We have a hire firm that wants crop spraying drones to rent to farms by the week, 600 a year. Most renters will be new to it, so expect hard landings, knocked arms and a hose-down every night. It has to carry 16 litres of spray, stay up for 10 minutes with that load, put out at least 2 litres a minute over a strip about 5 m wide, and not drip once the spray is off. The pilot needs a live picture, and it should follow the ground and see obstacles ahead by itself.

Two people must be able to carry it: under 30 kg with battery and a dry tank. For the van it has to pack into 1 m by 1 m and 0.8 m high, without tools. Tank and battery come out by hand. The firm already owns the packs: 14 cells, 51.8 V, 20 Ah, 106 x 176 x 249 mm without the carrying strap, 6 kg, on a 150 A plug, so use those. Sealing is IP56, and parts will see -10 to 70 °C. Count on a 3 g landing with a full tank, and on parking across a 10° slope.

We're a light metal and plastics workshop. We have no composites room, and 600 a year doesn't warrant large injection tools, so keep that in mind for anything big.

## Design

**What the load asks for**

The mass budget is 24 kg dry with battery, plus 16 kg of liquid. I size the drives for 42 kg, because wiring and hoses tend to grow. Hover then takes 42 x 9.81 / 4 = 103 N from each of four rotors. A 3 g landing puts 42 x 9.81 x 3 = 1,236 N on the skids. The pack holds 51.8 x 20 = 1,036 Wh.

**Staying up for ten minutes**

1. *Four 900 mm propellers.* Hover draws about 96 A at 55 V, or 5.3 kW, so the pack lasts 1,036 / 5,300 h = 11.7 minutes if emptied. Hover power goes roughly with 1/diameter: 700 mm propellers would need 6.8 kW and give 9.1 minutes, which fails. Six rotors could survive a dead motor, but they bring two more folds, motors and controllers to look after and two more arms to pack. I take four, but must still ask the firm about the hazard this leaves open: a dead motor brings the drone down. So the flight controller holds each flight to 5 m/s, 5 m over the ground and a fence round cleared ground, 30 m short of the pilot and any path. The pilot marks these on the handset's map, and without a fence the rotors don't start. Past 60° of tilt the controller stops all rotors; I allow half a second for that, and 10 m/s by then. The fall takes √(2 x 5 / 9.81) = 1.0 s, so the drone comes down within 10 x 1.5 = 15 m. About 10 m of sliding and 3 m of error in the satellite fix make 28 m, a guess so near 30 m that trial falls must settle the distance. A strip 30 m wide along such edges stays unsprayed.
2. *Direct-drive outrunners of 100 rpm/V.* Hover needs 4.4 N m at 2,450 rpm; the motor gives 5 N m without end and 9 N m at peak, where a rotor lifts 210 N. The 12 mm shaft runs in two sealed 6001 bearings. There is no reducer to wear.
3. *A shared current limit.* The flight controller holds all four throttles under the plug's 150 A. That leaves 1.35 times the loaded weight in total lift, though one rotor alone can go to its peak.
4. *Folding blades in PA6-GF30.* They are too thick for one shot, so each is moulded over a core of the same nylon. At 3,500 rpm a 126 g blade centred about 0.2 m out pulls 0.126 x 0.2 x 367² = 3.4 kN. A 12 mm stainless bush takes this, held in the hub below and the strap above. Were the strap to take it all, its 8 mm hole would see 3,400 / (8 x 5) = 85 MPa, which 7075-T6 carries with a yield near 500. The blade's nylon eye sees 3,400 / (12 x 10) = 28 MPa; its life when hot is still to be tested.

**A tank that lifts out of the middle**

5. *Tank between two rails, battery upright behind it.* The tank hangs by its shoulders near the rotors' centre, so trim changes little as it empties. On top of the tank, the battery would have to come off each time the tank is lifted out. Pump, flight controller and radio sit in front, against the battery's weight.
6. *Welded 6061 box frame.* Rails and end members are 30 x 40 x 3 mm, so M3 screws get six threads in the wall. The arm stubs are 40 x 40 x 2 mm. One rotor at 210 N, 573 mm from the front stub's weld, makes 120 N m; over 3,670 mm³ that is 33 MPa, against a yield near 105 beside a weld; fatigue there is still to be worked out.
7. *Rotationally moulded HDPE tank, 2.5 mm wall.* It needs no large injection tool. The filler thread is turned on a separate ring and welded on. Two turn-buttons under the rails hold the tank down.

**Packing into one metre**

8. *Arms fold sideways.* Folded down, a rear arm would reach 454 + 67 = 521 mm below a hinge that is only 512 mm up. Instead the front arms swing 125° aft and the rear ones 125° forward. The front stubs are longer, so their arms lie outside the rear arms.
9. *A threaded sleeve locks each fold.* Six turns on M58 x 3 free it, and it then slides on, 160 mm in all. A 45° cone draws the two hinge faces together, so the faces and the sleeve's close bore carry flight loads and the 6 mm pin only the folded arm. The worst moment is 210 x 0.454 = 95 N m, or 1.8 kN across the 53 mm joint. An O-ring drags on the sleeve against shaking loose; a hot vibration test must prove it.
10. *Bought carbon arm tubes, 40 x 37 mm.* Where a rear tube leaves its socket, 210 N x 374 mm / 1,683 mm³ = 47 MPa.

**Spray where the air goes down**

11. *Two nozzles under each rotor,* on a fork whose rubber coupling yields up to 25° when it is knocked. Eight size 01 tips pass about 0.32 l/min each at 2 bar: 2.6 l/min. Every nozzle has a diaphragm check valve against dripping.
12. *One 5 l/min diaphragm pump,* with 12 mm hoses to a front and a rear manifold and 8 mm hoses under the arms.

**Landing hard**

13. *Four carbon legs splayed 17°, aluminium skids 600 mm apart.* A leg's 309 N has 90 N across it; 205 mm up, at the brace, that bends a leg by 18.5 N m, or 30 MPa. The same 309 N on a skid's tip gives 309 x 170 / 510 = 103 MPa at the leg.

**Water and wiring**

14. *Only the rear bay is sealed.* It holds the distribution board. The front canopy just sheds spray, because the units under it are sealed themselves.
15. *Power and signal run inside the arms,* gripped on both sides of the fold with 36 mm of slack in the tube. Two 16 mm² wires carry the main current.

**Making, at 600 a year**

- Frame, forks, skids and braces: stock sections, sawn and drilled in jigs; frame and forks are welded, then coated.
- Floors, cradle and brackets: 5052 sheet, laser cut, and folded where they need flanges.
- Hinge halves: 7075, turned, then milled.
- Motor bases and clamp caps: die cast with draft, then drilled and tapped.
- Tees, brace clamps, sleeves and blades: injection moulded PA6-GF30; the sleeve's thread is cut on the lathe.
- Canopies: vacuum formed ASA, so their walls have 3° of draft.
- Bought: motors, controllers, pump, nozzles, sensors, radios and carbon tubes cut to length.

**Assembly and service**

1. Weld and coat the frame; screw in dividers, cradle and floors.
2. Fit camera, manifolds, pump and electronics.
3. Fit legs, braces, skids and radars.
4. Build each arm on the bench, screw its root into the stub, then add motor, arm wires, lamp and fork.
5. Lay the other wires and the hoses, seal the cable ways, close the canopies.
6. Fit propellers, then tank and battery.

A broken arm comes off at eight screws, once its wires and hose are freed. How hard a knock it stands needs a test.

**Check against the brief**

The flight fence and tilt stop (1) and the rotor stop on a lost signal (last paragraph) are set in the flight controller and still to be tested; no drone may go out on hire until all three work.

- 16 litres: not shown yet; the tank holds an estimated 17 litres to the filler's lip, so a first moulding must be filled and measured.
- 10 minutes: to be tested; by calculation it takes 85% of the pack at full-load power, which leaves little for cold or aged cells.
- 2 l/min: met, about 2.6 at 2 bar.
- No dripping: check valves fitted; to be tested.
- 5 m strip: to be tested.
- Live picture, ground and obstacles: a camera and two radars are fitted; to be tested.
- Under 30 kg: met; the budget is 24 kg, and the pieces as sized come nearer 26 kg with wiring.
- Packed size: met, about 820 x 900 x 690 mm with blades stowed.
- No tools for folding, tank or battery: met.
- The firm's packs and plug: packs met, with 177 mm between the runners for 176 and foam pads at 106; the socket is an AS150U, and the firm must confirm that its plugs match.
- IP56 and -10 to 70 °C: to be tested; the battery must keep to its own limits.
- 3 g landing: to be tested; legs and skids hold by calculation if all four legs share the load, the skids at 103 MPa against a yield near 240. All 1,236 N on one skid's tip would make 412 MPa, so the skid's wall must grow from 1.2 to 3 mm, for 206 MPa.
- 10° slope: met; with the weight no higher than the frame, it tips at about 30°.

Weak spots still open: continuous torque is only 14% above hover, so motor heat must be measured at full load; total lift is held to 1.35 times the weight, so control in gusts must be flown with a full tank; and the blades need a spin test for flutter. There is no stop button; the handset disarms the rotors and pulling the plug isolates the machine. Reaching for the plug puts an arm between two rotors, so the flight controller also stops them whenever the drone is on the ground and loses the handset's signal: switching the handset off then stops them from a distance. If the signal goes in the air, the drone lands first.

design.py (build123d, millimetres) builds the pieces and their assembly, and ends with product, the parts list, where each made piece names the folder of its shop programs. Its other words: bodies: what moves as one, the first standing still; joins: how the copies of a body hold; joints: a tree, each at 0 in the pose drawn; stops: copies that meet at the end of a range; order: each copy with the way it comes from, and how far; show: about six seconds of the product at work; carries: the load of its use; yearly: how many are made in a year; spec: the ratings, loads, sizes and flows of such a product; drives: what moves each axis; tools: tool points with their payload; balances: it walks, flies, swims or balances; harnesses: wires and cables with their ends, holds and runs, cut to length. Part 1 of 4:

FILE: design.py
"""Four-rotor crop spraying drone, 16 litres. The nose points to +x and the skids stand on z = 0."""

import math
from collections import defaultdict, namedtuple
from functools import cache

from build123d import *


# Frame
FRAME_Z, FRAME_H, FRAME_WALL, STUB_WALL = 512, 40, 3, 2
UNDER, TOP = FRAME_Z - FRAME_H / 2, FRAME_Z + FRAME_H / 2
RAIL_Y, RAIL_W = 155, 30
INNER, OUTER = RAIL_Y - RAIL_W / 2, RAIL_Y + RAIL_W / 2
FRONT_MEMBER_X, REAR_MEMBER_X, CORNER_REACH = 256, -393, 558
DIVIDER_XS, DIVIDER_T, DIVIDER_PLAY, RAIL_SCREW_Z = (-258, -135, 135), 8, 0.2, 14.5
CABLE_NOTCH, TIE_XS, TIE_MOUNT = (36, 21), (-195, -110, -35, 110), (25, 4.5)
GUIDE_X, GUIDE_T, GUIDE_W, GUIDE_NOTCH, BUFFER_D, BUFFER_L = 10, 10, 16, 13, 15, 30
CATCH_X, CATCH_SPAN, CATCH_W, CATCH_T, CATCH_WASHER = 24, (-42, 20), 18, 4, (5, 14, 1.2)
SHEET, BRACKET_T, NOSE_X, NOSE_W = 1.5, 3, 347.6, 110  # each sheet is bent at a radius of its thickness
FLOOR = UNDER - SHEET
FRONT_FLOOR, REAR_FLOOR = [(153, 168), (262, 168), (334, NOSE_W / 2), (360, NOSE_W / 2)], [(-255, 168), (-322, 168), (-406, 116)]
FRONT_FLOOR_SCREWS = [(175, 155), (212, 155), (256, 110)]
REAR_FLOOR_SCREWS = [(-272, 155), (-292, 155), (-393, 95), (-393, 30)]
FLOOR_GROMMETS = [(196, 72), (196, -72), (296, -62)]
GROMMET_HOLE, CLINCH_HOLE, GLAND_THREAD, GLAND_H = 20, 4.2, (25, 1.5), 28

# Arms: the motor's place, the heading, and how far from the motor the stub begins and ends
Arm = namedtuple("Arm", "x y heading reach root")
FRONT, REAR = Arm(608, 618, 52, 410, 628), Arm(-618, 626, 122, 490, 592)
STUB_W, TUBE_D, TUBE_WALL, TUBE_START, TUBE_PAST = 40, 40, 1.5, 60, 22
ARM_BUNDLE_D, GRIP_L, GRIP_FLANGE, GRIP_TIGHT, SEAL_SQUEEZE, COAX_DROP = 11.2, 8, 2, 0.4, 1, 12  # the rubber pieces that grip and seal the cables
ANTENNA_REACH, ANTENNA_D, ANTENNA_L, ANTENNA_STUD, SMA = 464, 8, 100, 5, (6.35, 0.706)  # SMA thread 1/4-36

# Fold, measured along the arm from the stub's end; the pivot lies toward +y
JOINT_X, PIVOT_Y, FOLD = 36, 18, 125
HINGE_D, HINGE_BORE, PLUG_W, PLUG_D, PLUG_L = 53, 23, 35.7, 48, 34
LUG_R, LUG_H, LUG_ROOM, LUG_FILLET, LUG_PLAY, LUG_WASHER_T = 6, 11, 10, 4.2, 0.8, 1
PIN_D, PIN_L, PIN_PLAY, PIN_FLAT_R, KNURL_D, KNURL_L = 6, 24, 0.1, 7, 6.08, 5
THREAD_D, THREAD_PITCH, THREAD_L = 58, 3, 18
FLANGE_X, LAND_D, SOCKET_D, SOCKET_END = 54, 47.8, 44.5, 116
O_RING_X, O_RING_CORD, O_RING_SEAT, O_RING_GROOVE = 59, 2, 44.8, 2.5
HINGE_SCREWS = [(x, y) for x in (-8, -27) for y in (-13, 13)]
RIVET_XS = (72, 106)
SLEEVE_X, SLEEVE_D, SLEEVE_RIBS, SLEEVE_LIP, SLEEVE_BORE = 1, 64, 12, 8, 48.1
CLIP_X, CLIP_W, CLIP_HOSE_Z, CLIP_SCREW_Z = 225, 6, -37, -26

# Motor base, measured from where the motor's axis meets the arm's; +x points outward
TRAY_X, TRAY_W, TRAY_Z, CAST_WALL = (-82, 48), 66, (21, 47), 2
SADDLE_X, SADDLE_W, CLAMP_GAP = (-58, 46), 45, 0.6
CLAMP_SCREWS = [(x, y) for x in (-46, 10) for y in (-26, 26)]
TRAY_PLAN = [(TRAY_X[0], 24), (-71, 24), (-62, TRAY_W / 2), (28, TRAY_W / 2), (37, 24), (TRAY_X[1], 24)]
WIRE_WINDOW, PHASE_SLOT_X = (28, 24, 24), -68
DRAIN_X, DRAIN_D = 30, 6  # lets water out of the clamp between the tube's end and the lamp
PLATE_SCREWS = [(x, y) for x in (-77, 43) for y in (-28.5, 28.5)]
PLATE_T, EAR_D, EAR_W, EAR_H, PEG_X, PEG_D = 4, 10, 14, 8, -42, 5
MOTOR_Z, MOTOR_D, MOTOR_H = TRAY_Z[1] + PLATE_T, 104, 43
FOOT_CIRCLE, PROP_CIRCLE = 50, 31  # the motor's two patterns of four M4
STATOR_D, STATOR_BORE, STATOR_Z, TEETH, POLES = 96, 60, (14, 34), 36, 42
SHAFT_D, BEARING_D, BEARING_W, BEARING_ZS = 12, 28, 8, (5, 25)  # bearing 6001
ESC_X, ESC_W, ESC_H, ESC_EAR_Y, ESC_EAR_T = (-54, 8), 44, 15, 26, 4
LENS_D, LENS_FLANGE, LENS_H, LENS_SPIGOT, LAMP_BOARD_D, LAMP_SCREW_Y, LAMP_BOARD_Z = 41, 46, 19, 9, 33, 12, 7
LENS_X, LENS_PEG_X, LENS_PEG_D, LENS_PLAY = TRAY_X[1] + 0.2, 43, 3, 0.25
BOARD_T = 1.6
GATE_MARK = 0.1  # what stands of a trimmed gate

# Propellers
PROP_D, BLADE_PIVOT, HUB_T, STRAP_T, ROOT_D, ROOT_T, SHIM_T, SHIM_D = 900, 38, 6, 5, 36, 10, 0.8, 30
BUSH_D, BUSH_TIGHT, BUSH_HEAD, BUSH_SPIGOT, BUSH_TAPPED = 12, 0.03, (15, 1.5), 8, 13
ROOT_PLAY, WAVE_SPRING, WAVE_T, WAVE_H, WAVE_GROOVE = 0.2, (21.4, 25.6), 0.3, 1.4, 3
BUSH_L = ROOT_T + 2 * SHIM_T + ROOT_PLAY
HUB_END_R, HUB_WAIST_R, STRAP_W, PILOT_D, BLADE_SWING, STOW_SKEW = 15, 23, 22, 10, 120, 4
# From the pivot outward: place, chord, pitch angle, thickness. A rotor lifts about 103 N at 2450 rpm and 4.4 N m, and 210 N at 3500 rpm and 9 N m
BLADE_ROWS = [(14, 26, 0, 9.4), (26, 27.5, 1, 9.2), (45, 37, 9, 8.4), (75, 60, 18, 7.6), (115, 74, 19, 7.2), (180, 68, 15, 6.4),
              (260, 55, 12, 5.2), (340, 41, 10, 3.7), (390, 31, 9, 2.6), (PROP_D / 2 - BLADE_PIVOT, 24, 8.5, 2)]
# From the nose back: share of the chord, share of the thickness. Its weight lies well forward, against flutter
AEROFOIL = [(0, 0), (0.012, 0.34), (0.05, 0.64), (0.13, 0.9), (0.26, 1), (0.45, 0.86), (0.65, 0.56), (0.85, 0.23), (1, 0)]
BLADE_EDGE, BLADE_CAMBER, BLADE_RISE, ROOT_NECK = 0.8, 0.04, 24, (22, 14)
CORE_SHARE, CORE_INSET, CORE_END = 0.4, 3, 285
# Each arm's side, its rotor's hand seen from above, and the heading of its blades
CORNERS = {"front left": (FRONT, 1, "CW", 70), "front right": (FRONT, -1, "CCW", 100), "rear left": (REAR, 1, "CCW", -52), "rear right": (REAR, -1, "CW", 3)}

# Nozzle forks, measured like the motor base
STEM_X, STEM_D, STEM_Z, FORK_WALL, BRANCH_D, BRANCH_Z = -15, 22, (-47, -229), 1.2, 19, (-212, -250)
OUTER_SPAN, INNER_SPAN, COPE_BACK, NOZZLE_MOUTH, FORK_SWING, FORK_YIELD = 88, 192, 6.5, 43, 25, 5
WEEP_D, WEEP_BACK = 3, 18  # under each branch's low end: vents it for welding, and drains it
BOSS_D, BOSS_Z, BOSS_BORE, BOSS_THREAD, BOSS_TAPPED = 21, (-233, -272), 15, 16, 12
COUPLING_Z, COUPLING_D, COUPLING_FLANGE, COUPLING_T, COUPLING_PITCH, COUPLING_BOLT_Z = (-25, -69), 29, 48, 7, 27, -59
EYELET_D, EYELET_L, EYELET_FLANGE = 5, 6, (9, 0.5)  # takes a screw's preload past the rubber
UNION_Z, UNION_D, UNION_PITCH = (-120, -164), 14, 15
HOSE_D, MAIN_HOSE_D, FITTING_H, ELBOW_H, ELBOW_REACH, P_CLIP_REACH, P_CLIP_T = 8, 12, 21, 18, 30, 14, 1.2

# Landing gear
LEG_X, LEG_D, GEAR_WALL, SPLAY, SKID_Z, SKID_L = 135, 25, 1.2, 17, 16, 610
LEG_L = (UNDER - SKID_Z) / math.cos(math.radians(SPLAY))
SKID_Y = RAIL_Y + (UNDER - SKID_Z) * math.tan(math.radians(SPLAY))
LEG_SOCKET_D, LEG_SOCKET_WALL, LEG_SOCKET_L, LEG_BOLTS = 29, 1.8, 50, (14, 40)
BRACE_D, BRACE_Z = 18, 212
BRACE_UP = (BRACE_Z - SKID_Z) / math.cos(math.radians(SPLAY))
BRACE_Y = SKID_Y - (BRACE_Z - SKID_Z) * math.tan(math.radians(SPLAY))
SKID_CAP_L, SKID_CAP_END = 30, 4
# A tee: the tube that runs through, the tube that ends in it, the ring's length, where the socket's seat and mouth lie, its cross holes and the sides that have them
Tee = namedtuple("Tee", "through ending length seat mouth hole sides")
SKID_TEE, SPINE_TEE = Tee(LEG_D, LEG_D, 32, 16, 46, 4.3, (1, -1)), Tee(BRACE_D, BRACE_D, 26, 13, 38, 3.3, (1,))
TEE_WALL, TEE_PLAY, TEE_SPOT = 2.2, 0.3, 2
KNEE_L, KNEE_GAP, KNEE_W, BRACE_END, BRACE_BOLT = 36, 18.4, 24, 17, 27

# Tank
TANK_WALL, TANK_W, TANK_Z, TANK_TOP, SHOULDER_W = 2.5, 246, 250, 604, 320
TANK_SIDE = [(-58, TANK_Z), (88, TANK_Z), (115, 286), (117, 455), (130, 492), (130, 570), (-100, 570), (-100, 492), (-64, 452)]
SHOULDER_PLAN = [(-128, 120), (-90, SHOULDER_W / 2), (104, SHOULDER_W / 2), (158, 100)]
SHOULDER_SLOPE = (566, 100)  # where the slope leaves the side, and where it meets the top
HANDLE_X, HANDLE_T = 10, 44
HANDLE_SIDE = [(-128, 575), (-100, 686), (64, 686), (116, 575)]
HANDLE_EYE = (-14, 637, 100, 34)
NECK_AT, NECK_TILT, NECK_D, NECK_L, NECK_PITCH, NECK_THREAD = (HANDLE_X, 143, 621), 42, 100, 70, 4, 14
CAP_H, CAP_WALL, CAP_RIBS, GASKET_T, VENT_D, CAP_GASKET, GASKET_SEAT = 23, 3, 16, 2, 6, (82, 95.6), 94.8
VENT_BORE = 3  # lets in air as fast as the pump draws liquid
SQUEEZED = 0.85 * GASKET_T
RING_H, RING_SPIGOT, RING_BORE, MOUTH_D = NECK_THREAD, 5, 76, 82
OUTLET_X, OUTLET_D, OUTLET_H, OUTLET_RIBS, OUTLET_PORT = 45, 48, 27, 12, (46, -18.5)
SUMP_HOLE, SUMP_BORE, SUMP_H, STRAINER_D, G114 = 34, 30, 11, 28, (41.91, 2.309)  # pipe thread G1-1/4
TANK_GROOVE, TANK_GROOVE_Z = 12, (486, 499)  # for the catches
FLUTE_XS, FLUTE_R, FLUTE_DEPTH = (-26, 74), 40, 0.7
TANK_FEET, FOOT_SIZE = [(x, y) for x in (-30, 68) for y in (-92, 92)], (20, 32, 28)

# Canopies: half of the rim's plan, and the roof's height over ROOF_YS at several x
CANOPY_Z, CANOPY_T, CANOPY_DRAFT, CANOPY_R, NOTCH_R = 489, 1.6, 3, 5, 6
ROOF_YS = (0, 50, 95, 125, 150, 180, 235)
FRONT_PLAN = [(162, 103), (124, 146), (124, 176), (178, 176), (266, 226), (354, 72)]
FRONT_ROOF = {115: (610, 609, 605, 596, 586, 574, 550), 170: (609, 608, 603, 595, 586, 574, 550), 220: (603, 602, 594, 583, 573, 560, 540),
              270: (594, 591, 581, 571, 562, 552, 539), 365: (570, 567, 557, 548, 540, 530, 514)}
REAR_PLAN = [(-253.5, 176), (-322, 176), (-412.5, 133.4)]
REAR_ROOF = {-245: (598, 597, 592, 573, 563, 551, 530), -290: (594, 592, 585, 569, 560, 548, 528), -340: (586, 583, 573, 563, 554, 544, 524),
             -430: (566, 563, 556, 549, 542, 533, 514)}
PANEL_W, PANEL_HS, PANEL_DEPTH = 214, (44, 59), 2  # the tail panel stands proud, not sunk, to come off its tool
SCOOP_R, SCOOP_Z, SCOOP_SLOPE = 240, 573, 42  # finger room behind the battery, between two horns
CANOPY_SCREW_Z, FRONT_CANOPY_SCREW_X, REAR_CANOPY_SCREW_X, NOSE_SCREW_Y, TAIL_SCREW_Y = 504, 164, -280, 40, 56
FRONT_CANOPY_CUT, CABLE_WAY_Y, SEAL_T, SEAL_GAP, SEAL_W, STATUS_D, CANOPY_HOLE = 153, 75, 6, 4, 8, 8, 7
REAR_SEAL_OPENING = [(-263, 150), (-322, 150), (-400, 102)]

# Battery and cradle
BATTERY_X, BATTERY_Z, BATTERY_SIZE = (DIVIDER_XS[0] + DIVIDER_XS[1]) / 2, 334, (106, 176, 249)
CRADLE_W, CRADLE_FLANGE, CRADLE_SCREW_ZS, CRADLE_SLOT_Z, END_PLATE_SCREW_Y = 194, 24, (342, 373, 470), (387, 420), 62
BATTERY_GUARD, BATTERY_PANEL = 30, 5
BATTERY_PAD, BATTERY_PAD_X, BATTERY_PAD_Y = (170, 14), 43, 76
RUNNER_PLAY, RUNNER_FLARE, LATCH_THREAD, LATCH_L, LATCH_PIN_D, LATCH_STROKE = 0.5, 15, (12, 1.5), 8, 6, 7
PLUG_X, PLUG_SIZE, HOLDER_H, HOLDER_SCREWS = -193, (34, 16), 26, (27, 8)
SOCKET_H, PLUG_H, BOOT_H = 34, 14, 25

# Electronics
BOARD_X, BOARD_SIZE, BOARD_POSTS, POST_H, POWER_BOARD_T = -316, (92, 150), (80, 138), 10, 2
# The board's sockets: battery; power to each arm; signal to each arm; trunk, pump, power module, status lamp
BOARD_SOCKETS = {"J1": (30, 0), "J2": (24, 52), "J3": (24, -52), "J4": (-24, 52), "J5": (-24, -52), "J6": (24, 66), "J7": (24, -66), "J8": (-24, 66), "J9": (-24, -66),
                 "J10": (0, -66), "J11": (34, 28), "J12": (34, -28), "J13": (-24, 0)}
LEAD_PITCH, LEAD_HOLE, MAIN_LEAD_D = 10, 5.4, 16
TRUNK_NETS = ("PWM4", "LAMP_DRIVE", "PWM3", "GND", "VSENSE", "GND", "PWM1", "PWM2")
CONTROLLER_X, CONTROLLER_SIZE, RECEIVER_X, RECEIVER_SIZE, PAD_T = 205, (48, 72, 18), 316, (41, 51, 13), 3
MODULE_SIZE, PAD_SIZE, CONTROLLER_GRID, CONTROLLER_EARS, RECEIVER_PORT_Y = (24, 58, 12), (24, 30), (16, 24), (34, 86), 14
PUCK_X, PUCK_D, PUCK_H, PUCK_SCREWS = 270, 54, 15, [(13, -14), (13, 14)]
SHELF_Z, SHELF_W, SHELF_SCREWS, DAMPER_H = 500, 98, [(FRONT_MEMBER_X + x, y) for x in (-7, 7) for y in (-36, 36)], 3.5
# The holes of the seal in each notch of the rear divider: y, height over the frame's middle, diameter
SEAL_HOLES = {"arm": (130, -2, ARM_BUNDLE_D), "upper": (117, 5, 3.8), "lower": (114, -4, 3.8)}

# Pump group and sensors
PUMP_X, PUMP_Z, PUMP_HEAD, PUMP_D, PUMP_H, PUMP_PLATE_X, PUMP_INLET_X = 224, 328, (64, 64, 40), 60, 102, 187, 15
PUMP_BOLT_PITCH, PUMP_BOLT_SEAT = 35, 10
PUMP_SCREWS = [(y, z) for y in (-37, 37) for z in (345, 415)]
MANIFOLD_XS, MANIFOLD_SPAN, MANIFOLD_W, MANIFOLD_H, MANIFOLD_SCREWS = (274, -366), (-29, 16), 46, 26, [(-18, -17), (-18, 17)]
BRACKET_W, CAMERA_LEG_W = 90, 58
BRACKET_TO_FLOOR, BRACKET_TO_MEMBER = ([(x, y) for y in (-39, 39)] for x in (201, FRONT_MEMBER_X))
METER_L, METER_D, PUSH_IN, METER_HOSE_L = 46, 30, 18, 73
G18, G38 = (9.73, 0.907), (16.66, 1.337)  # pipe threads G1/8 and G3/8: diameter and pitch
CAMERA_X, CAMERA_Z, CAMERA_SIZE, CAMERA_SCREW_Y, CAMERA_LAMP_D = 297, 424, (24, 112, 38), 22, 24
RADAR_CLAMP_Y, RADAR_DROP, RADAR_SIZE, RADAR_PITCH, RADAR_LEAN, RADAR_XS, RADAR_UP = 45, 14, (72, 18), 44, 15, (16, 79), 24
RADAR_CLAMP_W, RADAR_CLAMP_SCREW = 30, 11.5


# ---------------------------------------------------------------- Features that many pieces share

ON = (Align.CENTER, Align.CENTER, Align.MIN)
HANGING = (Align.CENTER, Align.CENTER, Align.MAX)
PITCHES = {3: 0.5, 4: 0.7, 5: 0.8, 8: 1.25}
UP, DOWN, FORE, AFT, LEFT, RIGHT = (0, 0, 1), (0, 0, -1), (1, 0, 0), (-1, 0, 0), (0, 1, 0), (0, -1, 0)
BOTH = (1, -1)

# A drilled hole; with a pitch it is tapped
Bore = namedtuple("Bore", "at along d depth pitch blind", defaults=(0, False))


def sin(degrees):
    return math.sin(math.radians(degrees))


def cos(degrees):
    return math.cos(math.radians(degrees))


def tan(degrees):
    return math.tan(math.radians(degrees))


def tapped(at, along, d, depth, blind=False):
    return Bore(at, along, d, depth, PITCHES[d], blind)


def rod(at, along, d, length, mode=Mode.ADD):
    with Locations(Plane(at, z_dir=along)):
        Cylinder(d / 2, length, align=ON, mode=mode)


def tapered_rod(at, along, d, length, draft, mode=Mode.ADD):
    with Locations(Plane(at, z_dir=along)):
        Cone(d / 2, d / 2 - length * tan(draft), length, align=ON, mode=mode)


def block(xs, ys, zs, mode=Mode.ADD):
    with Locations(tuple(sum(span) / 2 for span in (xs, ys, zs))):
        Box(*(abs(span[1] - span[0]) for span in (xs, ys, zs)), mode=mode)


def across(width):
    return -width / 2, width / 2


def drill(bores):
    for b in bores:
        rod(b.at, b.along, b.d, b.depth, Mode.SUBTRACT)
        if b.pitch and b.blind:
            rod(b.at, b.along, b.d - b.pitch, b.depth + 3 * b.pitch, Mode.SUBTRACT)


def outline(points, radius=0, plane=Plane.XY):
    """A polygon with round corners, as a face on a plane."""
    area = sum(a[0] * b[1] - a[1] * b[0] for a, b in zip(points, [*points[1:], points[0]]))
    with BuildSketch(plane) as sketch:
        Polygon(*(points if area > 0 else points[::-1]), align=None)
        if radius:
            fillet(sketch.vertices(), radius)
    return sketch.sketch


def both_sides(half):
    return [*half, *((x, -y) for x, y in reversed(half))]


def shrunk(points, inset):
    """The polygon with each side moved inward."""
    sides = list(zip(points, [*points[1:], points[0]]))
    spin = math.copysign(1, sum(a[0] * b[1] - a[1] * b[0] for a, b in sides))
    lines = [(n := Vector(a[1] - b[1], b[0] - a[0]).normalized() * spin, n.dot(Vector(a)) + inset) for a, b in sides]
    return [((c * n.Y - e * m.Y) / m.cross(n).Z, (e * m.X - c * n.X) / m.cross(n).Z) for (m, c), (n, e) in zip([lines[-1], *lines], lines)]


def drafted(points, radius, start, end, draft, mode=Mode.ADD):
    """A prism from the height start to end that narrows by its draft."""
    extrude(outline(points, radius, Plane.XY.offset(start)) if end > start else outline([(x, -y) for x, y in points], radius, Plane((0, 0, start), FORE, DOWN)),
            abs(end - start), taper=draft, mode=mode)


def folded(points, thickness, plane):
    """The section of a bent sheet along its middle line."""
    with BuildSketch(plane) as section:
        with BuildLine() as middle:
            FilletPolyline(*points, radius=1.5 * thickness)
        trace(middle.line, line_width=thickness)
    return section.sketch


def windows(plane, spans, radius=4):
    """Cuts rounded windows right through, each given by its two spans on the plane."""
    for us, vs in spans:
        extrude(outline(rectangle(us, vs), radius, plane), 400, both=True, mode=Mode.SUBTRACT)


def rectangle(xs, ys):
    return [(xs[0], ys[0]), (xs[1], ys[0]), (xs[1], ys[1]), (xs[0], ys[1])]


def turned(points, axis=Axis.Z, mode=Mode.ADD):
    """Revolves a profile of (radius, length) about z or x."""
    profile = outline(points, plane=Plane.XZ) if axis == Axis.Z else outline([(x, r) for r, x in points])
    revolve(profile, axis, mode=mode)


def is_sharp(part, edge):
    a, *_, b = 2 * [face.normal_at(edge @ 0.5) for face in part.faces() if edge in face.edges()]
    return a.dot(b) < 0.99


def square(pitch_x, pitch_y=None):
    return [(i * pitch_x / 2, j * (pitch_y or pitch_x) / 2) for i in BOTH for j in BOTH]


# ---------------------------------------------------------------- Canopies


def under_roof(rows, inset):
    """All that lies under a canopy's roof."""
    with BuildPart() as room:
        for x, heights in rows.items():
            half = [(y, z - CANOPY_Z - 1.08 * inset) for y, z in zip(ROOF_YS, heights)]
            ridge = [*((-y, z) for y, z in half[:0:-1]), *half]
            with BuildSketch(Plane.YZ.offset(x)):
                with BuildLine():
                    Spline(*ridge)
                    Polyline(ridge[-1], (ROOF_YS[-1], -40), (-ROOF_YS[-1], -40), ridge[0])
                make_face()
        loft()
    return room.part


def rim(half, inset, z):
    """A canopy's plan at the height z over its rim."""
    return outline(shrunk(both_sides(half), inset + z * tan(CANOPY_DRAFT)), 2.4 * CANOPY_R - inset - z * tan(CANOPY_DRAFT) / 2, Plane.XY.offset(z))


def tail_panel(depth, inset):
    """The arched panel's outline at a depth under the tail's face; its edges slope at 45 degrees."""
    grow = depth - 0.4 * inset
    half, side, crown = PANEL_W / 2 + grow, PANEL_HS[0] + grow, PANEL_HS[1] + grow
    with BuildSketch(Plane((REAR_PLAN[-1][0], 0, 0), LEFT, (cos(CANOPY_DRAFT), 0, -sin(CANOPY_DRAFT))).offset(depth + inset)) as panel:
        with BuildLine():
            Polyline((-half, side), (-half, -30), (half, -30), (half, side))
            ThreePointArc((half, side), (0, crown), (-half, side))
        make_face()
    return panel.sketch


@cache
def canopy_body(front, inset=0, skirt=0):
    """The solid inside a canopy's outer face, or inside its inner face, down to a skirt below the rim."""
    half, rows = (FRONT_PLAN, FRONT_ROOF) if front else (REAR_PLAN, REAR_ROOF)
    with BuildPart() as body:
        loft([rim(half, inset, z) for z in (-skirt, 125)], ruled=True)
        add(under_roof(rows, inset), mode=Mode.INTERSECT)
        fillet(body.edges().filter_by(lambda e: min(v.Z for v in e.vertices()) > 1), CANOPY_R - inset)
        if not front:
            with Locations(Pos(REAR_PLAN[0][0], 0, SCOOP_Z - CANOPY_Z) * Rot(0, 90 + SCOOP_SLOPE, 0) * Pos(-SCOOP_R, 0, 0)):
                Cylinder(SCOOP_R + inset, SCOOP_R, rotation=(0, 0, 180), mode=Mode.SUBTRACT)
            fillet(body.edges(Select.NEW), CANOPY_R - 1.5 - inset)
            loft([tail_panel(depth, inset) for depth in (-PANEL_DEPTH, 1)], ruled=True)
            split(bisect_by=Plane.XY.offset(-skirt))
    return body.part


def canopy_screws(front):
    """Where each screw meets the canopy's outer face, and the way it goes in."""
    side = FRONT_PLAN[2][1] - (CANOPY_SCREW_Z - CANOPY_Z) * tan(CANOPY_DRAFT)
    lean = (FRAME_Z - CANOPY_Z) * tan(CANOPY_DRAFT)
    sides = [((FRONT_CANOPY_SCREW_X if front else REAR_CANOPY_SCREW_X, s * side, CANOPY_SCREW_Z), (0, -s, 0)) for s in BOTH]
    if front:
        return sides + [((FRONT_PLAN[-1][0] - lean, s * NOSE_SCREW_Y, FRAME_Z), AFT) for s in BOTH]
    return sides + [((REAR_PLAN[-1][0] - PANEL_DEPTH + lean, s * TAIL_SCREW_Y, FRAME_Z), FORE) for s in BOTH]


def canopy_bores(front):
    bores = [Bore(Vector(at) - Vector(way) - Vector(0, 0, CANOPY_Z), way, CANOPY_HOLE, 4) for at, way in canopy_screws(front)]
    return bores if front else [*bores, Bore((REAR_PLAN[-1][0] - PANEL_DEPTH, 0, FRAME_Z - CANOPY_Z), FORE, STATUS_D + 1, 4)]


def canopy_notches(front):
    """What is routed out of the rim for stubs, rails and seal: a plan and a height for each."""
    arm, over = FRONT if front else REAR, TOP + 1 - CANOPY_Z
    stub = [(arm_place(arm, 1) * Pos(-s, y)).position for s, y in ((arm.reach, 21), (arm.root - 25, 21), (arm.root - 25, -21), (arm.reach, -21))]
    notches = [([(p.X, s * p.Y) for p in stub], over) for s in BOTH]
    if front:
        rail = [(110, CABLE_WAY_Y), (180, CABLE_WAY_Y), (180, OUTER), (FRONT_CANOPY_CUT, OUTER), (FRONT_CANOPY_CUT, 190), (110, 190)]
        return notches + [([(x, s * y) for x, y in rail], over) for s in BOTH] + [(both_sides([(150, 110), (175, 110)]), UNDER + SEAL_GAP - CANOPY_Z)]
    return notches + [(both_sides([(DIVIDER_XS[0] - 6, 190), (-240, 190)]), TOP + SEAL_GAP - CANOPY_Z)]


def canopy(front):
    with BuildPart() as shell:
        add(canopy_body(front))
        add(canopy_body(front, CANOPY_T, 10), mode=Mode.SUBTRACT)
        for plan, height in canopy_notches(front):
            extrude(outline(plan, NOTCH_R, Plane.XY.offset(-1)), height + 1, mode=Mode.SUBTRACT)
        drill(canopy_bores(front))
    return shell.part


def make_front_canopy():
    return canopy(True)


def make_rear_canopy():
    return canopy(False)


def foam_strip(length, width=SEAL_W, thickness=SEAL_T):
    with BuildPart() as strip:
        Box(width, length, thickness, align=ON)
    return strip.part


def make_front_canopy_seal():  # from rail to rail, a dam against what is spilt on the tank
    return foam_strip(2 * INNER)


def rear_seal_plan():
    """A ring on the frame's top: the canopy's front wall stands on it, and its other walls wedge over its edge."""
    edge = shrunk(both_sides(REAR_PLAN), CANOPY_T + (TOP + SEAL_T / 2 - CANOPY_Z) * tan(CANOPY_DRAFT) - (SEAL_T - SEAL_GAP))
    (_, side), corner, (tail, y) = edge[:3]
    half = [(DIVIDER_XS[0] + DIVIDER_T / 2, side), corner, (tail, y), (tail, PANEL_W / 2 - 6), (tail - PANEL_DEPTH, PANEL_W / 2 - 18)]
    return outline(both_sides(half), 8), outline(both_sides(REAR_SEAL_OPENING), 6)


def make_rear_canopy_seal():
    with BuildPart() as seal:
        for plan, mode in zip(rear_seal_plan(), (Mode.ADD, Mode.SUBTRACT)):
            extrude(plan, SEAL_T, mode=mode)
    return seal.part


# ---------------------------------------------------------------- Tank

NECK = Pos(NECK_AT) * Rot(-NECK_TILT, 0, 0)
TANK_BORES = [Bore((OUTLET_X, 0, TANK_Z), UP, SUMP_HOLE, 2 * TANK_WALL), Bore((NECK * Pos(0, 0, -RING_H)).position, -Plane(NECK).z_dir, MOUTH_D, 2 * TANK_WALL)]


@cache
def tank_body(inset=0):
    """The solid inside the tank's outer face, or inside its inner face."""
    with BuildPart() as belly:
        with BuildSketch(Plane.XZ):
            add(outline(TANK_SIDE, 20))
            if inset:
                offset(amount=-inset)
        extrude(amount=TANK_W / 2 - inset, both=True)
        fillet(belly.faces().filter_by(Axis.Y).edges(), 15 - inset)
        low, high = TANK_GROOVE_Z
        windows(Plane.YZ, [((s * (TANK_W / 2 - TANK_GROOVE - inset), s * TANK_W), (low - inset, high + inset)) for s in BOTH], 3 + 1.3 * inset)
        fillet(belly.edges().filter_by(lambda e: is_sharp(belly.part, e)), 6 - inset)
        for x, y in both_sides([(x, TANK_W / 2 + FLUTE_R - FLUTE_DEPTH) for x in FLUTE_XS]):
            rod((x, y, TANK_Z), UP, 2 * (FLUTE_R + inset), (low + high) / 2 - TANK_Z, Mode.SUBTRACT)
    with BuildPart() as shoulder:
        with BuildSketch(Plane.XY.offset(TOP + 8)):
            add(outline(both_sides(SHOULDER_PLAN)))
            offset(amount=-8, kind=Kind.INTERSECTION)
        extrude(amount=TANK_TOP - TOP - 16)
        for s in BOTH:
            slope = Vector(0, s * (TANK_TOP - SHOULDER_SLOPE[0]), SHOULDER_W / 2 - SHOULDER_SLOPE[1])
            split(bisect_by=Plane((0, s * SHOULDER_SLOPE[1], TANK_TOP), z_dir=slope).offset(-8), keep=Keep.BOTTOM)
        split(bisect_by=Plane((-55, 0, TANK_TOP), z_dir=(-sin(7), 0, cos(7))).offset(-8), keep=Keep.BOTTOM)
        offset(amount=8 - inset)
    with BuildPart() as handle:
        with BuildSketch(Plane.YZ.offset(HANDLE_X)):
            add(outline(HANDLE_SIDE, 26))
            if inset:
                offset(amount=-inset)
            with Locations(HANDLE_EYE[:2]):
                RectangleRounded(HANDLE_EYE[2] + 2 * inset, HANDLE_EYE[3] + 2 * inset, 10 + inset, mode=Mode.SUBTRACT)
        extrude(amount=HANDLE_T / 2 - inset, both=True)
        fillet(handle.faces().filter_by(Axis.X).edges(), 12 - inset)
    with BuildPart() as neck:
        with Locations(NECK * Pos(0, 0, -inset - RING_H)):
            Cylinder(NECK_D / 2 - inset, NECK_L - RING_H, align=HANGING)
        fillet(neck.edges().sort_by(Axis(NECK))[-1], 4.5 - inset)
    with BuildPart() as body:
        add(shoulder.part)
        for lump, blend in ((neck, 2.5 + inset), (handle, 2.5 + 1.2 * inset), (belly, 0.8 * inset)):
            add(lump.part)
            if blend:
                fillet(body.edges(Select.NEW), blend)
    return body.part


def make_tank():
    with BuildPart() as tank:
        add(tank_body())
        add(tank_body(TANK_WALL), mode=Mode.SUBTRACT)
        drill(TANK_BORES)
    return tank.part


# ---------------------------------------------------------------- Propeller blades


def blade_line(row, side):
    """Points (y, z) from the nose back along a blade section's upper face (side 1), its lower face (-1) or between. The nose lies toward +y."""
    x, chord, pitch, thick = row
    neck = max(0, 1 - (x - BLADE_ROWS[0][0]) / 50)
    edge = BLADE_EDGE + neck * (0.35 * thick - BLADE_EDGE)
    rise = BLADE_RISE * max(0, (x - 45) / (BLADE_ROWS[-1][0] - 45)) ** 1.4
    points = []
    for back, fullness in AEROFOIL:
        y = (0.5 - back) * chord
        middle = rise + y * tan(pitch) + 4 * BLADE_CAMBER * chord * back * (1 - back) * (1 - neck)
        points.append((y, middle + side * (edge * back + (thick - edge * back) * fullness) / 2))
    return points


@cache
def blade_skin():
    with BuildPart() as part:
        for row in BLADE_ROWS:
            upper, lower = blade_line(row, 1), blade_line(row, -1)
            with BuildSketch(Plane.YZ.offset(row[0])):
                with BuildLine():
                    Spline(*upper[::-1], *lower[1:])
                    Line(lower[-1], upper[-1])
                make_face()
        loft()
    return part.part


def blade_root(inset, thickness):
    r, x, y = ROOT_D / 2 - inset, ROOT_NECK[0], ROOT_NECK[1] - inset
    lean = math.degrees(math.atan2(y, x - inset) + math.acos(r / math.hypot(x - inset, y)))
    flanks = both_sides([(r * cos(lean), -r * sin(lean)), (x - inset, -y)])
    with BuildPart() as root:
        with BuildSketch():
            with BuildLine():
                Polyline(*flanks)
                ThreePointArc(flanks[-1], (-r, 0), flanks[0])
            make_face()
        extrude(amount=thickness / 2, taper=2)
        mirror(about=Plane.XY)
        Cylinder(BUSH_D / 2 + 0.12, 2 * ROOT_T, mode=Mode.SUBTRACT)
        split(bisect_by=Plane.YZ.offset(0.5 - r))  # a flat for the gate
    return root.part


def handed(part, hand):
    return part if hand > 0 else part.mirror(Plane.XZ)


@cache
def whole_blade():
    with BuildPart() as part:
        add(blade_root(0, ROOT_T))
        add(blade_skin())
    return part.part


@cache
def core_skin():
    with BuildPart() as part:
        for row in BLADE_ROWS:
            upper, lower = (blade_line(row, s * CORE_SHARE)[2:-2] for s in BOTH)
            with BuildSketch(Plane.YZ.offset(row[0])):
                with BuildLine():
                    Spline(*upper)
                    Line(upper[-1], lower[-1])
                    Spline(*lower[::-1])
                    Line(lower[0], upper[0])
                make_face()
        loft()
        split(bisect_by=Plane.YZ.offset(CORE_END), keep=Keep.BOTTOM)
    return part.part


@cache
def blade_core(hand):
    """The blade is too thick for one shot, and is moulded over a core of the same nylon"""
    with BuildPart() as core:
        add(blade_root(CORE_INSET, CORE_SHARE * ROOT_T))
        add(core_skin())
    return handed(core.part, hand)


def blade(hand):
    with BuildPart() as part:
        add(whole_blade())
        add(blade_core(1), mode=Mode.SUBTRACT)
    return handed(part.part, hand)


def make_propeller_blade_ccw():
    return blade(1)


def make_propeller_blade_cw():
    return blade(-1)


def hub_bores():
    seat = [Bore((x, y, HUB_T), DOWN, 4.3, HUB_T) for x, y in square(PROP_CIRCLE * sin(45))]
    return [*seat, Bore((0, 0, HUB_T), DOWN, PILOT_D, HUB_T), *(Bore((s * BLADE_PIVOT, 0, HUB_T), DOWN, BUSH_D, HUB_T) for s in BOTH)]


def hub_plan():
    lean = math.degrees(math.acos((HUB_WAIST_R - HUB_END_R) / BLADE_PIVOT))
    flank = [(HUB_WAIST_R * cos(lean), HUB_WAIST_R * sin(lean)), (BLADE_PIVOT + HUB_END_R * cos(lean), HUB_END_R * sin(lean))]
    with BuildSketch() as plan:
        with BuildLine():
            for s in BOTH:
                (a, b), (c, e) = [(s * x, s * y) for x, y in flank]
                ThreePointArc((-a, b), (0, s * HUB_WAIST_R), (a, b))
                Line((a, b), (c, e))
                ThreePointArc((c, e), (s * (BLADE_PIVOT + HUB_END_R), 0), (c, -e))
                Line((c, -e), (a, -b))
        make_face()
    return plan.sketch


def make_propeller_hub():
    with BuildPart() as hub:
        extrude(hub_plan(), HUB_T, dir=UP)
        drill(hub_bores())
        for s in BOTH:  # the wave spring's groove, and room for the bush's head
            with BuildSketch(Plane((s * BLADE_PIVOT, 0, HUB_T))):
                Circle((sum(WAVE_SPRING) / 2 + WAVE_GROOVE) / 2)
                Circle((sum(WAVE_SPRING) / 2 - WAVE_GROOVE) / 2, mode=Mode.SUBTRACT)
            extrude(amount=ROOT_PLAY - WAVE_H, mode=Mode.SUBTRACT)
            rod((s * BLADE_PIVOT, 0, 0), UP, BUSH_HEAD[0] + 0.4, BUSH_HEAD[1], Mode.SUBTRACT)
    return hub.part


def make_hub_strap():
    with BuildPart() as strap:
        with BuildSketch():
            SlotCenterToCenter(2 * BLADE_PIVOT, STRAP_W)
            SlotCenterToCenter(BLADE_PIVOT, STRAP_W - 14, mode=Mode.SUBTRACT)
        extrude(amount=STRAP_T)
        drill([Bore((s * BLADE_PIVOT, 0, 0), UP, BUSH_SPIGOT + 0.15, STRAP_T) for s in BOTH])
    return strap.part


BUSH_R, BUSH_TOP, BUSH_FOOT = (BUSH_D + BUSH_TIGHT) / 2, BUSH_L + STRAP_T - 0.05, 0.1 - HUB_T
BUSH_PROFILE = [(BUSH_SPIGOT / 2 - 0.3, BUSH_TOP), (BUSH_SPIGOT / 2, BUSH_TOP - 0.3), (BUSH_SPIGOT / 2, BUSH_L), (BUSH_R - 0.3, BUSH_L), (BUSH_R, BUSH_L - 0.3),
                (BUSH_R, BUSH_HEAD[1] - HUB_T), (BUSH_HEAD[0] / 2, BUSH_HEAD[1] - HUB_T), (BUSH_HEAD[0] / 2, BUSH_FOOT)]


def make_blade_bush():
    """Pressed up through the hub, whose top lies on z = 0, and let into the strap: it takes the blade's pull, and the screw only holds the strap down"""
    with BuildPart() as bush:
        turned([(0, BUSH_TOP), *BUSH_PROFILE, (0, BUSH_FOOT)])
        drill([tapped((0, 0, BUSH_TOP), DOWN, 5, BUSH_TAPPED), Bore((0, 0, BUSH_FOOT), UP, 5 - PITCHES[5], BUSH_TOP)])
    return bush.part


def make_wave_spring():  # three waves, at their fitted height
    half = (WAVE_H - WAVE_T) / 2
    rims = [Edge.make_spline([(d / 2 * cos(a), d / 2 * sin(a), half + half * cos(3 * a)) for a in range(0, 360, 10)], periodic=True) for d in WAVE_SPRING]
    with BuildPart() as spring:
        extrude(Face.make_surface_from_curves(*rims), WAVE_T, dir=UP)
    return spring.part


def washer(bore, outside, thickness):
    with BuildPart() as ring:
        Cylinder(outside / 2, thickness, align=ON)
        Cylinder(bore / 2, thickness, align=ON, mode=Mode.SUBTRACT)
    return ring.part


# ---------------------------------------------------------------- Tank fittings


RING_PROFILE = [(NECK_D / 2 - 3, 0), (NECK_D / 2, -1.7), (NECK_D / 2, -RING_H), (MOUTH_D / 2, -RING_H), (MOUTH_D / 2, -RING_H - RING_SPIGOT)]


def make_neck_ring():
    with BuildPart() as ring:
        turned([(RING_BORE / 2, 0), *RING_PROFILE, (RING_BORE / 2, RING_PROFILE[-1][1])])
    return ring.part


CAP_ROOF = SQUEEZED
CAP_RIM = CAP_ROOF + CAP_WALL - CAP_H
CAP_BORE = [(NECK_D / 2 + 0.8, CAP_RIM), (NECK_D / 2 + 0.7, -NECK_THREAD - 1), (NECK_D / 2, -NECK_THREAD), (NECK_D / 2, -0.3), (GASKET_SEAT / 2, -0.3), (GASKET_SEAT / 2, CAP_ROOF)]


def make_filler_cap(bore=CAP_BORE):
    """The neck's mouth lies on z = 0, with the gasket on it."""
    r, low = NECK_D / 2, CAP_RIM
    with BuildPart() as cap:
        tapered_rod((0, 0, low), UP, NECK_D + 2 * CAP_WALL + 1, CAP_H, 1)
        fillet(cap.edges().sort_by(Axis.Z)[-1], 3)
        for k in range(CAP_RIBS):
            tapered_rod(((r + CAP_WALL + 0.5) * cos(k * 360 / CAP_RIBS + 5), (r + CAP_WALL + 0.5) * sin(k * 360 / CAP_RIBS + 5), low), UP, 3, CAP_H - 4, 1)
        turned([(0, low), *bore, (0, CAP_ROOF)], mode=Mode.SUBTRACT)
        rod((0, 0, low), UP, VENT_D, CAP_H, Mode.SUBTRACT)
    return cap.part


def make_cap_gasket():
    return washer(*CAP_GASKET, GASKET_T)


def foot_body(inset=0):
    wide, long, high = FOOT_SIZE
    with BuildPart() as body:
        for z in (0, inset - high):
            with BuildSketch(Plane.XY.offset(z)):
                RectangleRounded(wide - 2 * (inset - z * tan(3)), long - 2 * (inset - z * tan(3)), 5.5 - inset)
        loft(ruled=True)
        fillet(body.edges().group_by(Axis.Z)[0], 3.5 - inset)
    return body.part


def make_tank_foot():
    with BuildPart() as foot:
        add(foot_body())
        add(foot_body(TANK_WALL), mode=Mode.SUBTRACT)
    return foot.part


# ---------------------------------------------------------------- Frame

# A box section along x, with the mitres of its two ends
Bar = namedtuple("Bar", "width start end first last wall", defaults=(FRAME_WALL,))


def arm_place(arm, side):
    return Pos(arm.x, side * arm.y, FRAME_Z) * Rot(0, 0, side * arm.heading)


CORNER = Pos(-CORNER_REACH, STUB_W / 2) * Rot(0, 0, 90)
CORNER_START = (arm_place(REAR, 1) * CORNER).position
CORNER_MITRE = (180 - REAR.heading) / 2
CORNER_BAR = Bar(RAIL_W, 0, (CORNER_START.X - REAR_MEMBER_X) / sin(REAR.heading), 0, -CORNER_MITRE)
REAR_HALF = CORNER_START.Y + CORNER_BAR.end * cos(REAR.heading)
FRONT_HALF = FRONT.y - (FRONT.x - FRONT_MEMBER_X) * tan(FRONT.heading) - STUB_W / 2 / cos(FRONT.heading)
REAR_BAR = Bar(RAIL_W, -REAR_HALF, REAR_HALF, -CORNER_MITRE, CORNER_MITRE)
FRONT_BAR = Bar(RAIL_W, -FRONT_HALF, FRONT_HALF, FRONT.heading, -FRONT.heading)


def box_section(bar, bores=()):
    with BuildPart() as tube:
        half = bar.width / 2
        extrude(outline([(x + y * tan(m), y) for x, m, y in ((bar.start, bar.first, -half), (bar.end, bar.last, -half), (bar.end, bar.last, half), (bar.start, bar.first, half))]),
                FRAME_H / 2, both=True)
        block((bar.start - 40, bar.end + 40), across(bar.width - 2 * bar.wall), across(FRAME_H - 2 * bar.wall), Mode.SUBTRACT)
        drill(bores)
    return tube.part


def rail_bar(side):
    start, end = (a.x - (a.y - RAIL_Y) / tan(a.heading) - math.copysign(STUB_W / 2, a.x) / sin(a.heading) for a in (REAR, FRONT))
    return Bar(RAIL_W, start, end, side * (90 - REAR.heading), side * (90 - FRONT.heading))


def from_below(points):
    return [tapped((x, y, -FRAME_H / 2), UP, 3, 2 * FRAME_WALL) for x, y in points]


def rail_bores(side):
    face, inward = side * RAIL_W / 2, (0, -side, 0)
    bores = [Bore((x, face, s * RAIL_SCREW_Z), inward, 4.5, RAIL_W) for x in (*DIVIDER_XS, GUIDE_X) for s in BOTH]
    bores += [Bore((s * (LEG_X + 8), 0, -FRAME_H / 2), UP, 4, FRAME_WALL) for s in BOTH]  # vent and drain
    bores += from_below([(x, 0) for x, y in FRONT_FLOOR_SCREWS + REAR_FLOOR_SCREWS if y == RAIL_Y] + [(CATCH_X, 0)])
    on_face = [(x, CANOPY_SCREW_Z - FRAME_Z) for x in (FRONT_CANOPY_SCREW_X, REAR_CANOPY_SCREW_X)]
    on_face += [(PLUG_X + 2 * x, 2 * z) for x, z in square(*HOLDER_SCREWS)] * (side < 0)
    return bores + [tapped((x, face, z), inward, 3, 2 * FRAME_WALL) for x, z in on_face]


def make_left_rail():
    return box_section(rail_bar(1), rail_bores(1))


def make_right_rail():
    return box_section(rail_bar(-1), rail_bores(-1))


FRONT_MEMBER_BORES = from_below([(s * y, 0) for x, y in FRONT_FLOOR_SCREWS if x == FRONT_MEMBER_X for s in BOTH] + [(y, 0) for _, y in MANIFOLD_SCREWS + BRACKET_TO_MEMBER])
FRONT_MEMBER_BORES += [tapped((y, FRONT_MEMBER_X - x, FRAME_H / 2), DOWN, 3, 2 * FRAME_WALL) for x, y in SHELF_SCREWS]
REAR_MEMBER_BORES = [*from_below([(s * y, 0) for x, y in REAR_FLOOR_SCREWS if x == REAR_MEMBER_X for s in BOTH]),
                     *(tapped((s * TAIL_SCREW_Y, RAIL_W / 2, 0), RIGHT, 3, 2 * FRAME_WALL) for s in BOTH),
                     Bore((0, -RAIL_W / 2, 0), LEFT, STATUS_D, RAIL_W + 2, 0.75)]


def make_front_member():
    return box_section(FRONT_BAR, FRONT_MEMBER_BORES)


def make_rear_member():
    return box_section(REAR_BAR, REAR_MEMBER_BORES)


def make_rear_corner():
    return box_section(CORNER_BAR)


def stub_bar(arm):
    return Bar(STUB_W, arm.reach - arm.root, 0, 0, 0, STUB_WALL)


def stub_bores(arm):
    bores = [Bore((x, y, s * FRAME_H / 2), (0, 0, -s), 4.3, 2 * STUB_WALL) for x, y in HINGE_SCREWS for s in BOTH]
    return bores + [Bore((arm.reach - ANTENNA_REACH, 0, -FRAME_H / 2), UP, SMA[0], 2 * STUB_WALL, SMA[1])] * (arm is FRONT)


def make_front_stub():
    return box_section(stub_bar(FRONT), stub_bores(FRONT))


def make_rear_stub():
    return box_section(stub_bar(REAR), stub_bores(REAR))


DIVIDER_END = INNER - DIVIDER_PLAY
DIVIDER_BORES = [*(tapped((s * DIVIDER_END, k * RAIL_SCREW_Z, DIVIDER_T / 2), (-s, 0, 0), 4, 12, True) for s in BOTH for k in BOTH),
                 *(tapped((s * END_PLATE_SCREW_Y, 0, DIVIDER_T), DOWN, 4, DIVIDER_T + 2) for s in BOTH)]


def make_divider(lightened=True):
    """Lies flat, with its length along x; it drops between the coated rails and is bedded in epoxy. The notch in each end is the cables' way along the rail."""
    with BuildPart() as divider:
        Box(2 * DIVIDER_END, FRAME_H, DIVIDER_T, align=ON)
        chamfer(divider.edges().filter_by(Axis.Z), 1)
        windows(Plane.XY, [((s * (INNER - CABLE_NOTCH[0]), s * (INNER + 9)), across(CABLE_NOTCH[1])) for s in BOTH])
        if lightened:
            windows(Plane.XY, [((s * a, s * b), across(24)) for s in BOTH for a, b in ((4, 54), (70, 96))])
        drill(DIVIDER_BORES)
    return divider.part


def make_rear_divider():
    """The front wall of the sealed bay of the distribution board."""
    return make_divider(lightened=False)


def make_cable_seal():
    """Fills a notch of the rear divider, whose middle lies on the origin. It is slit to each hole, and bedded in sealant with its cables"""
    with BuildPart() as seal:
        extrude(outline(rectangle((INNER - CABLE_NOTCH[0] - GRIP_TIGHT / 2, INNER + 9), across(CABLE_NOTCH[1] + GRIP_TIGHT)), 4), GRIP_L / 2, both=True)
        split(bisect_by=Plane.YZ.offset(INNER + SEAL_SQUEEZE), keep=Keep.BOTTOM)
        drill([Bore((y, z, -GRIP_L), UP, d, 2 * GRIP_L) for y, z, d in SEAL_HOLES.values()])
    return seal.part


def stub_plug(arm):
    """Shuts a stub's inner end, which lies on z = 0, and grips the arm's cables; it is slit to each hole"""
    with BuildPart() as plug:
        block(*[across(STUB_W - 2 * STUB_WALL + GRIP_TIGHT)] * 2, (GRIP_FLANGE - GRIP_L, 0))
        extrude(outline(rectangle(*[across(STUB_W - 1)] * 2), 1), GRIP_FLANGE)
        drill([Bore((0, 0, GRIP_FLANGE), DOWN, ARM_BUNDLE_D, GRIP_L), *[Bore((-COAX_DROP, 0, GRIP_FLANGE), DOWN, 1.5, GRIP_L)] * (arm is FRONT)])
    return plug.part


def make_tube_bush():  # grips the arm's cables, and keeps them off the carbon tube's edge
    return washer(ARM_BUNDLE_D, TUBE_D - 2 * TUBE_WALL + GRIP_TIGHT, GRIP_L)


def make_hinge_bush():  # grips them next to the fold in the long front stubs
    return washer(ARM_BUNDLE_D, HINGE_BORE + GRIP_TIGHT, GRIP_L)


GUIDE_BORES = [tapped((0, s * RAIL_SCREW_Z, GUIDE_T / 2), FORE, 4, GUIDE_W + 2) for s in BOTH]


def make_tank_guide():  # keeps the tank off the cables
    with BuildPart() as guide:
        extrude(outline(rectangle((0, GUIDE_W), across(FRAME_H - 1)), 1.5), GUIDE_T)
        windows(Plane.XY, [((-9, GUIDE_NOTCH), across(CABLE_NOTCH[1]))], 2)
        drill(GUIDE_BORES)
    return guide.part


def make_tank_catch():
    """A turn-button under the rail; its long end swings into the tank's groove"""
    with BuildPart() as catch:
        extrude(outline(rectangle(CATCH_SPAN, across(CATCH_W)), 7), CATCH_T)
        rod((0, 0, 0), UP, EYELET_D + 0.3, CATCH_T, Mode.SUBTRACT)
    return catch.part


UNDER_MEMBER = BRACKET_TO_MEMBER + [(MANIFOLD_XS[0] + x, y) for x, y in MANIFOLD_SCREWS]


def floor_holes(points, d):
    return [Bore((x, y, 0), UP, d, SHEET) for x, y in points]

def make_front_floor():
    with BuildPart() as floor:
        extrude(folded([(FRONT_FLOOR[0][0], SHEET / 2), (NOSE_X - SHEET / 2, SHEET / 2), (NOSE_X - SHEET / 2, 30)], SHEET, Plane.XZ), OUTER, both=True)
        extrude(outline(both_sides(FRONT_FLOOR), 5), 40, both=True, mode=Mode.INTERSECT)
        drill(floor_holes(both_sides(FRONT_FLOOR_SCREWS) + UNDER_MEMBER, 3.8))
        drill(floor_holes(BRACKET_TO_FLOOR, CLINCH_HOLE) + floor_holes(FLOOR_GROMMETS, GROMMET_HOLE))
        drill([Bore((NOSE_X, s * NOSE_SCREW_Y, FRAME_Z - FLOOR), AFT, CLINCH_HOLE, SHEET) for s in BOTH])
    return floor.part


GLAND_X = BOARD_X + BOARD_SOCKETS["J1"][0]


def make_rear_floor():  # bedded in sealant on the frame and the rear divider
    with BuildPart() as floor:
        extrude(outline(both_sides(REAR_FLOOR), 5), SHEET)
        drill(floor_holes(both_sides(REAR_FLOOR_SCREWS), 3.8) + floor_holes([(BOARD_X + x, y) for x, y in square(*BOARD_POSTS)], 3.4))
        drill(floor_holes([(MANIFOLD_XS[1] - x, y) for x, y in MANIFOLD_SCREWS], CLINCH_HOLE) + floor_holes([(GLAND_X, 0)], GLAND_THREAD[0] + 0.3))
    return floor.part


def make_controller_shelf():
    """Carries the flight controller and the satellite receiver on the front member, clear of the floor that the pump shakes"""
    low, high, step = SHELF_Z - TOP - BRACKET_T / 2, BRACKET_T / 2, FRONT_MEMBER_X - RAIL_W / 2 - 1.5 * BRACKET_T
    with BuildPart() as shelf:
        extrude(folded([(CONTROLLER_X - CONTROLLER_SIZE[0] / 2, low), (step, low), (step, high), (PUCK_X + 20, high)], BRACKET_T, Plane.XZ), SHELF_W / 2, both=True)
        windows(Plane.XY, [((CONTROLLER_X - 16, CONTROLLER_X + 14), across(66))])
        drill([Bore((x, y, 0), UP, 3.4, BRACKET_T) for x, y in SHELF_SCREWS + [(PUCK_X + x, y) for x, y in PUCK_SCREWS]])
        drill(SHELF_BORES)
    return shelf.part


SHELF_BORES = [tapped((CONTROLLER_X + x, y, SHELF_Z - TOP), DOWN, 3, 2 * BRACKET_T) for x, y in square(*CONTROLLER_EARS)]
BAY = (DIVIDER_XS[1] - DIVIDER_XS[0] - DIVIDER_T) / 2
CRADLE_H, CRADLE_SCREW_X, END_PLATE_H = CANOPY_Z - BATTERY_Z, BAY - 15, TOP - 2 - BATTERY_Z
CRADLE_SLOTS = [((s * CRADLE_SCREW_X - 3, s * CRADLE_SCREW_X + 3), [z - BATTERY_Z for z in CRADLE_SLOT_Z]) for s in BOTH]
LATCH_Z = PAD_T + BATTERY_GUARD + LATCH_PIN_D / 2 + 0.2


def make_battery_cradle():
    """The battery stands on z = 0."""
    y = (CRADLE_W + SHEET) / 2
    with BuildPart() as cradle:
        extrude(folded([(-y, CRADLE_H), (-y, -SHEET / 2), (y, -SHEET / 2), (y, CRADLE_H)], SHEET, Plane.YZ), BAY - 2 * SHEET - 0.5, both=True)
        windows(Plane.XZ, [((-25, 25), (47, CRADLE_H - 12)), *CRADLE_SLOTS], 2.5)
        for s in BOTH:
            extrude(outline(rectangle((s * 3, s * 23), (8, 36)), 3, Plane.XZ), CRADLE_W, dir=RIGHT, mode=Mode.SUBTRACT)
        rod((0, 0, LATCH_Z), LEFT, LATCH_THREAD[0] + 0.2, CRADLE_W, Mode.SUBTRACT)
        windows(Plane.XY, [((-34, 34), (s * 8, s * 70)) for s in BOTH])
        drill([Bore((s * CRADLE_SCREW_X, -CRADLE_W, z - BATTERY_Z), LEFT, 3.4, 2 * CRADLE_W) for s in BOTH for z in CRADLE_SCREW_ZS])
    return cradle.part


def make_cradle_end_plate():
    x, y = BAY - SHEET / 2, CRADLE_W / 2 + 1.5 * SHEET
    with BuildPart() as plate:
        extrude(folded([(BAY - CRADLE_FLANGE, -y), (x, -y), (x, y), (BAY - CRADLE_FLANGE, y)], SHEET, Plane.XY), END_PLATE_H, dir=UP)
        for s in BOTH:
            block((0, 2 * BAY), (s * (BATTERY_PAD_Y + 10), s * CRADLE_W), (CRADLE_H, END_PLATE_H), Mode.SUBTRACT)
        windows(Plane.YZ, [((y - 19, y + 19), zs) for y in (-49, 0, 49) for zs in ((10, 34), (46, CRADLE_H - 12))])
        windows(Plane.XZ, CRADLE_SLOTS[:1], 2.5)
        drill([Bore((CRADLE_SCREW_X, -CRADLE_W, z - BATTERY_Z), LEFT, 3.4, 2 * CRADLE_W) for z in CRADLE_SCREW_ZS])
        drill([Bore((BAY, s * END_PLATE_SCREW_Y, FRAME_Z - BATTERY_Z), AFT, 4.5, SHEET) for s in BOTH])
    return plate.part


RUNNER_BORES = [Bore((CRADLE_W / 2, z - BATTERY_Z, GUIDE_T / 2), AFT, 2.3, 9) for z in CRADLE_SCREW_ZS]


def runner_blank():
    """Lies flat, with the cradle's width along x. It guides a corner of the battery, flares at the top, and is the nut of the cradle's screws, whose tips end inside it"""
    face, back = BATTERY_SIZE[1] / 2 + RUNNER_PLAY, CRADLE_W / 2
    with BuildPart() as runner:
        extrude(outline([(face, 2), (back, 2), (back, CRADLE_H + 2), (face + RUNNER_FLARE + 6, END_PLATE_H), (face + RUNNER_FLARE, END_PLATE_H), (face, CRADLE_H)], 1.5), GUIDE_T)
    return runner.part


def make_battery_runner():
    with BuildPart() as runner:
        add(runner_blank())
        drill(RUNNER_BORES)
    return runner.part


def make_battery_pad():
    return foam_strip(*BATTERY_PAD, PAD_T)


def make_plug_holder():
    """A strap over the battery socket; the rail's face lies on z = 0."""
    x, z, end = (PLUG_SIZE[0] + SHEET) / 2 + 0.3, PLUG_SIZE[1] + SHEET / 2, HOLDER_SCREWS[0] + 5
    with BuildPart() as holder:
        extrude(folded([(-end, SHEET / 2), (-x, SHEET / 2), (-x, z), (x, z), (x, SHEET / 2), (end, SHEET / 2)], SHEET, Plane.XZ), HOLDER_H / 2, both=True)
        windows(Plane.XY, [(across(22), (s * 2.5, s * 8.5)) for s in BOTH], 2)
        drill(floor_holes([(2 * x, 2 * y) for x, y in square(*HOLDER_SCREWS)], 3.8))
    return holder.part


def make_nose_bracket():
    """Hangs under the floor, which lies on z = 0: the pump on its long leg, the camera on its short one. Its top is"""
    rear, front, z = PUMP_PLATE_X - BRACKET_T / 2, CAMERA_X - BRACKET_T / 2, -BRACKET_T / 2
    with BuildPart() as bracket:
        extrude(folded([(rear, PUMP_Z + 5 - FLOOR), (rear, z), (front, z), (front, CAMERA_Z - 8 - FLOOR)], BRACKET_T, Plane.XZ), BRACKET_W / 2, both=True)
        windows(Plane.XY, [((CAMERA_X - 24, CAMERA_X + 9), (s * CAMERA_LEG_W / 2, s * BRACKET_W)) for s in BOTH])
        windows(Plane.YZ, [(across(20), (-46, -18)), *(((s * 5, s * 27), (-138, -76)) for s in BOTH)])
        windows(Plane.YZ, [((s * 30, s * 36), (-62, -24)) for s in BOTH], 2)  # for cable ties
        drill([Bore((x, y, 0), DOWN, 3.8, BRACKET_T) for x, y in BRACKET_TO_FLOOR + UNDER_MEMBER])
        drill([Bore((PUMP_PLATE_X, y, z - FLOOR), AFT, 4.5, BRACKET_T) for y, z in PUMP_SCREWS])
        drill([Bore((x, s * CAMERA_SCREW_Y, CAMERA_Z - FLOOR), AFT, d, BRACKET_T) for s in BOTH for x, d in ((CAMERA_X, 3.4), (PUMP_PLATE_X, 8))])  # the camera's screws and their driver
    return bracket.part


RADAR_MIDDLE = -RADAR_DROP - BRACKET_T / 2
DOWN_RADAR = Plane((RADAR_XS[0], 0, RADAR_MIDDLE), AFT, DOWN).offset(BRACKET_T / 2)
FORWARD_RADAR = Plane((RADAR_XS[1] - RADAR_UP * sin(RADAR_LEAN), 0, RADAR_MIDDLE + RADAR_UP * cos(RADAR_LEAN)),
                      (sin(RADAR_LEAN), 0, -cos(RADAR_LEAN)), (cos(RADAR_LEAN), 0, sin(RADAR_LEAN))).offset(BRACKET_T / 2)
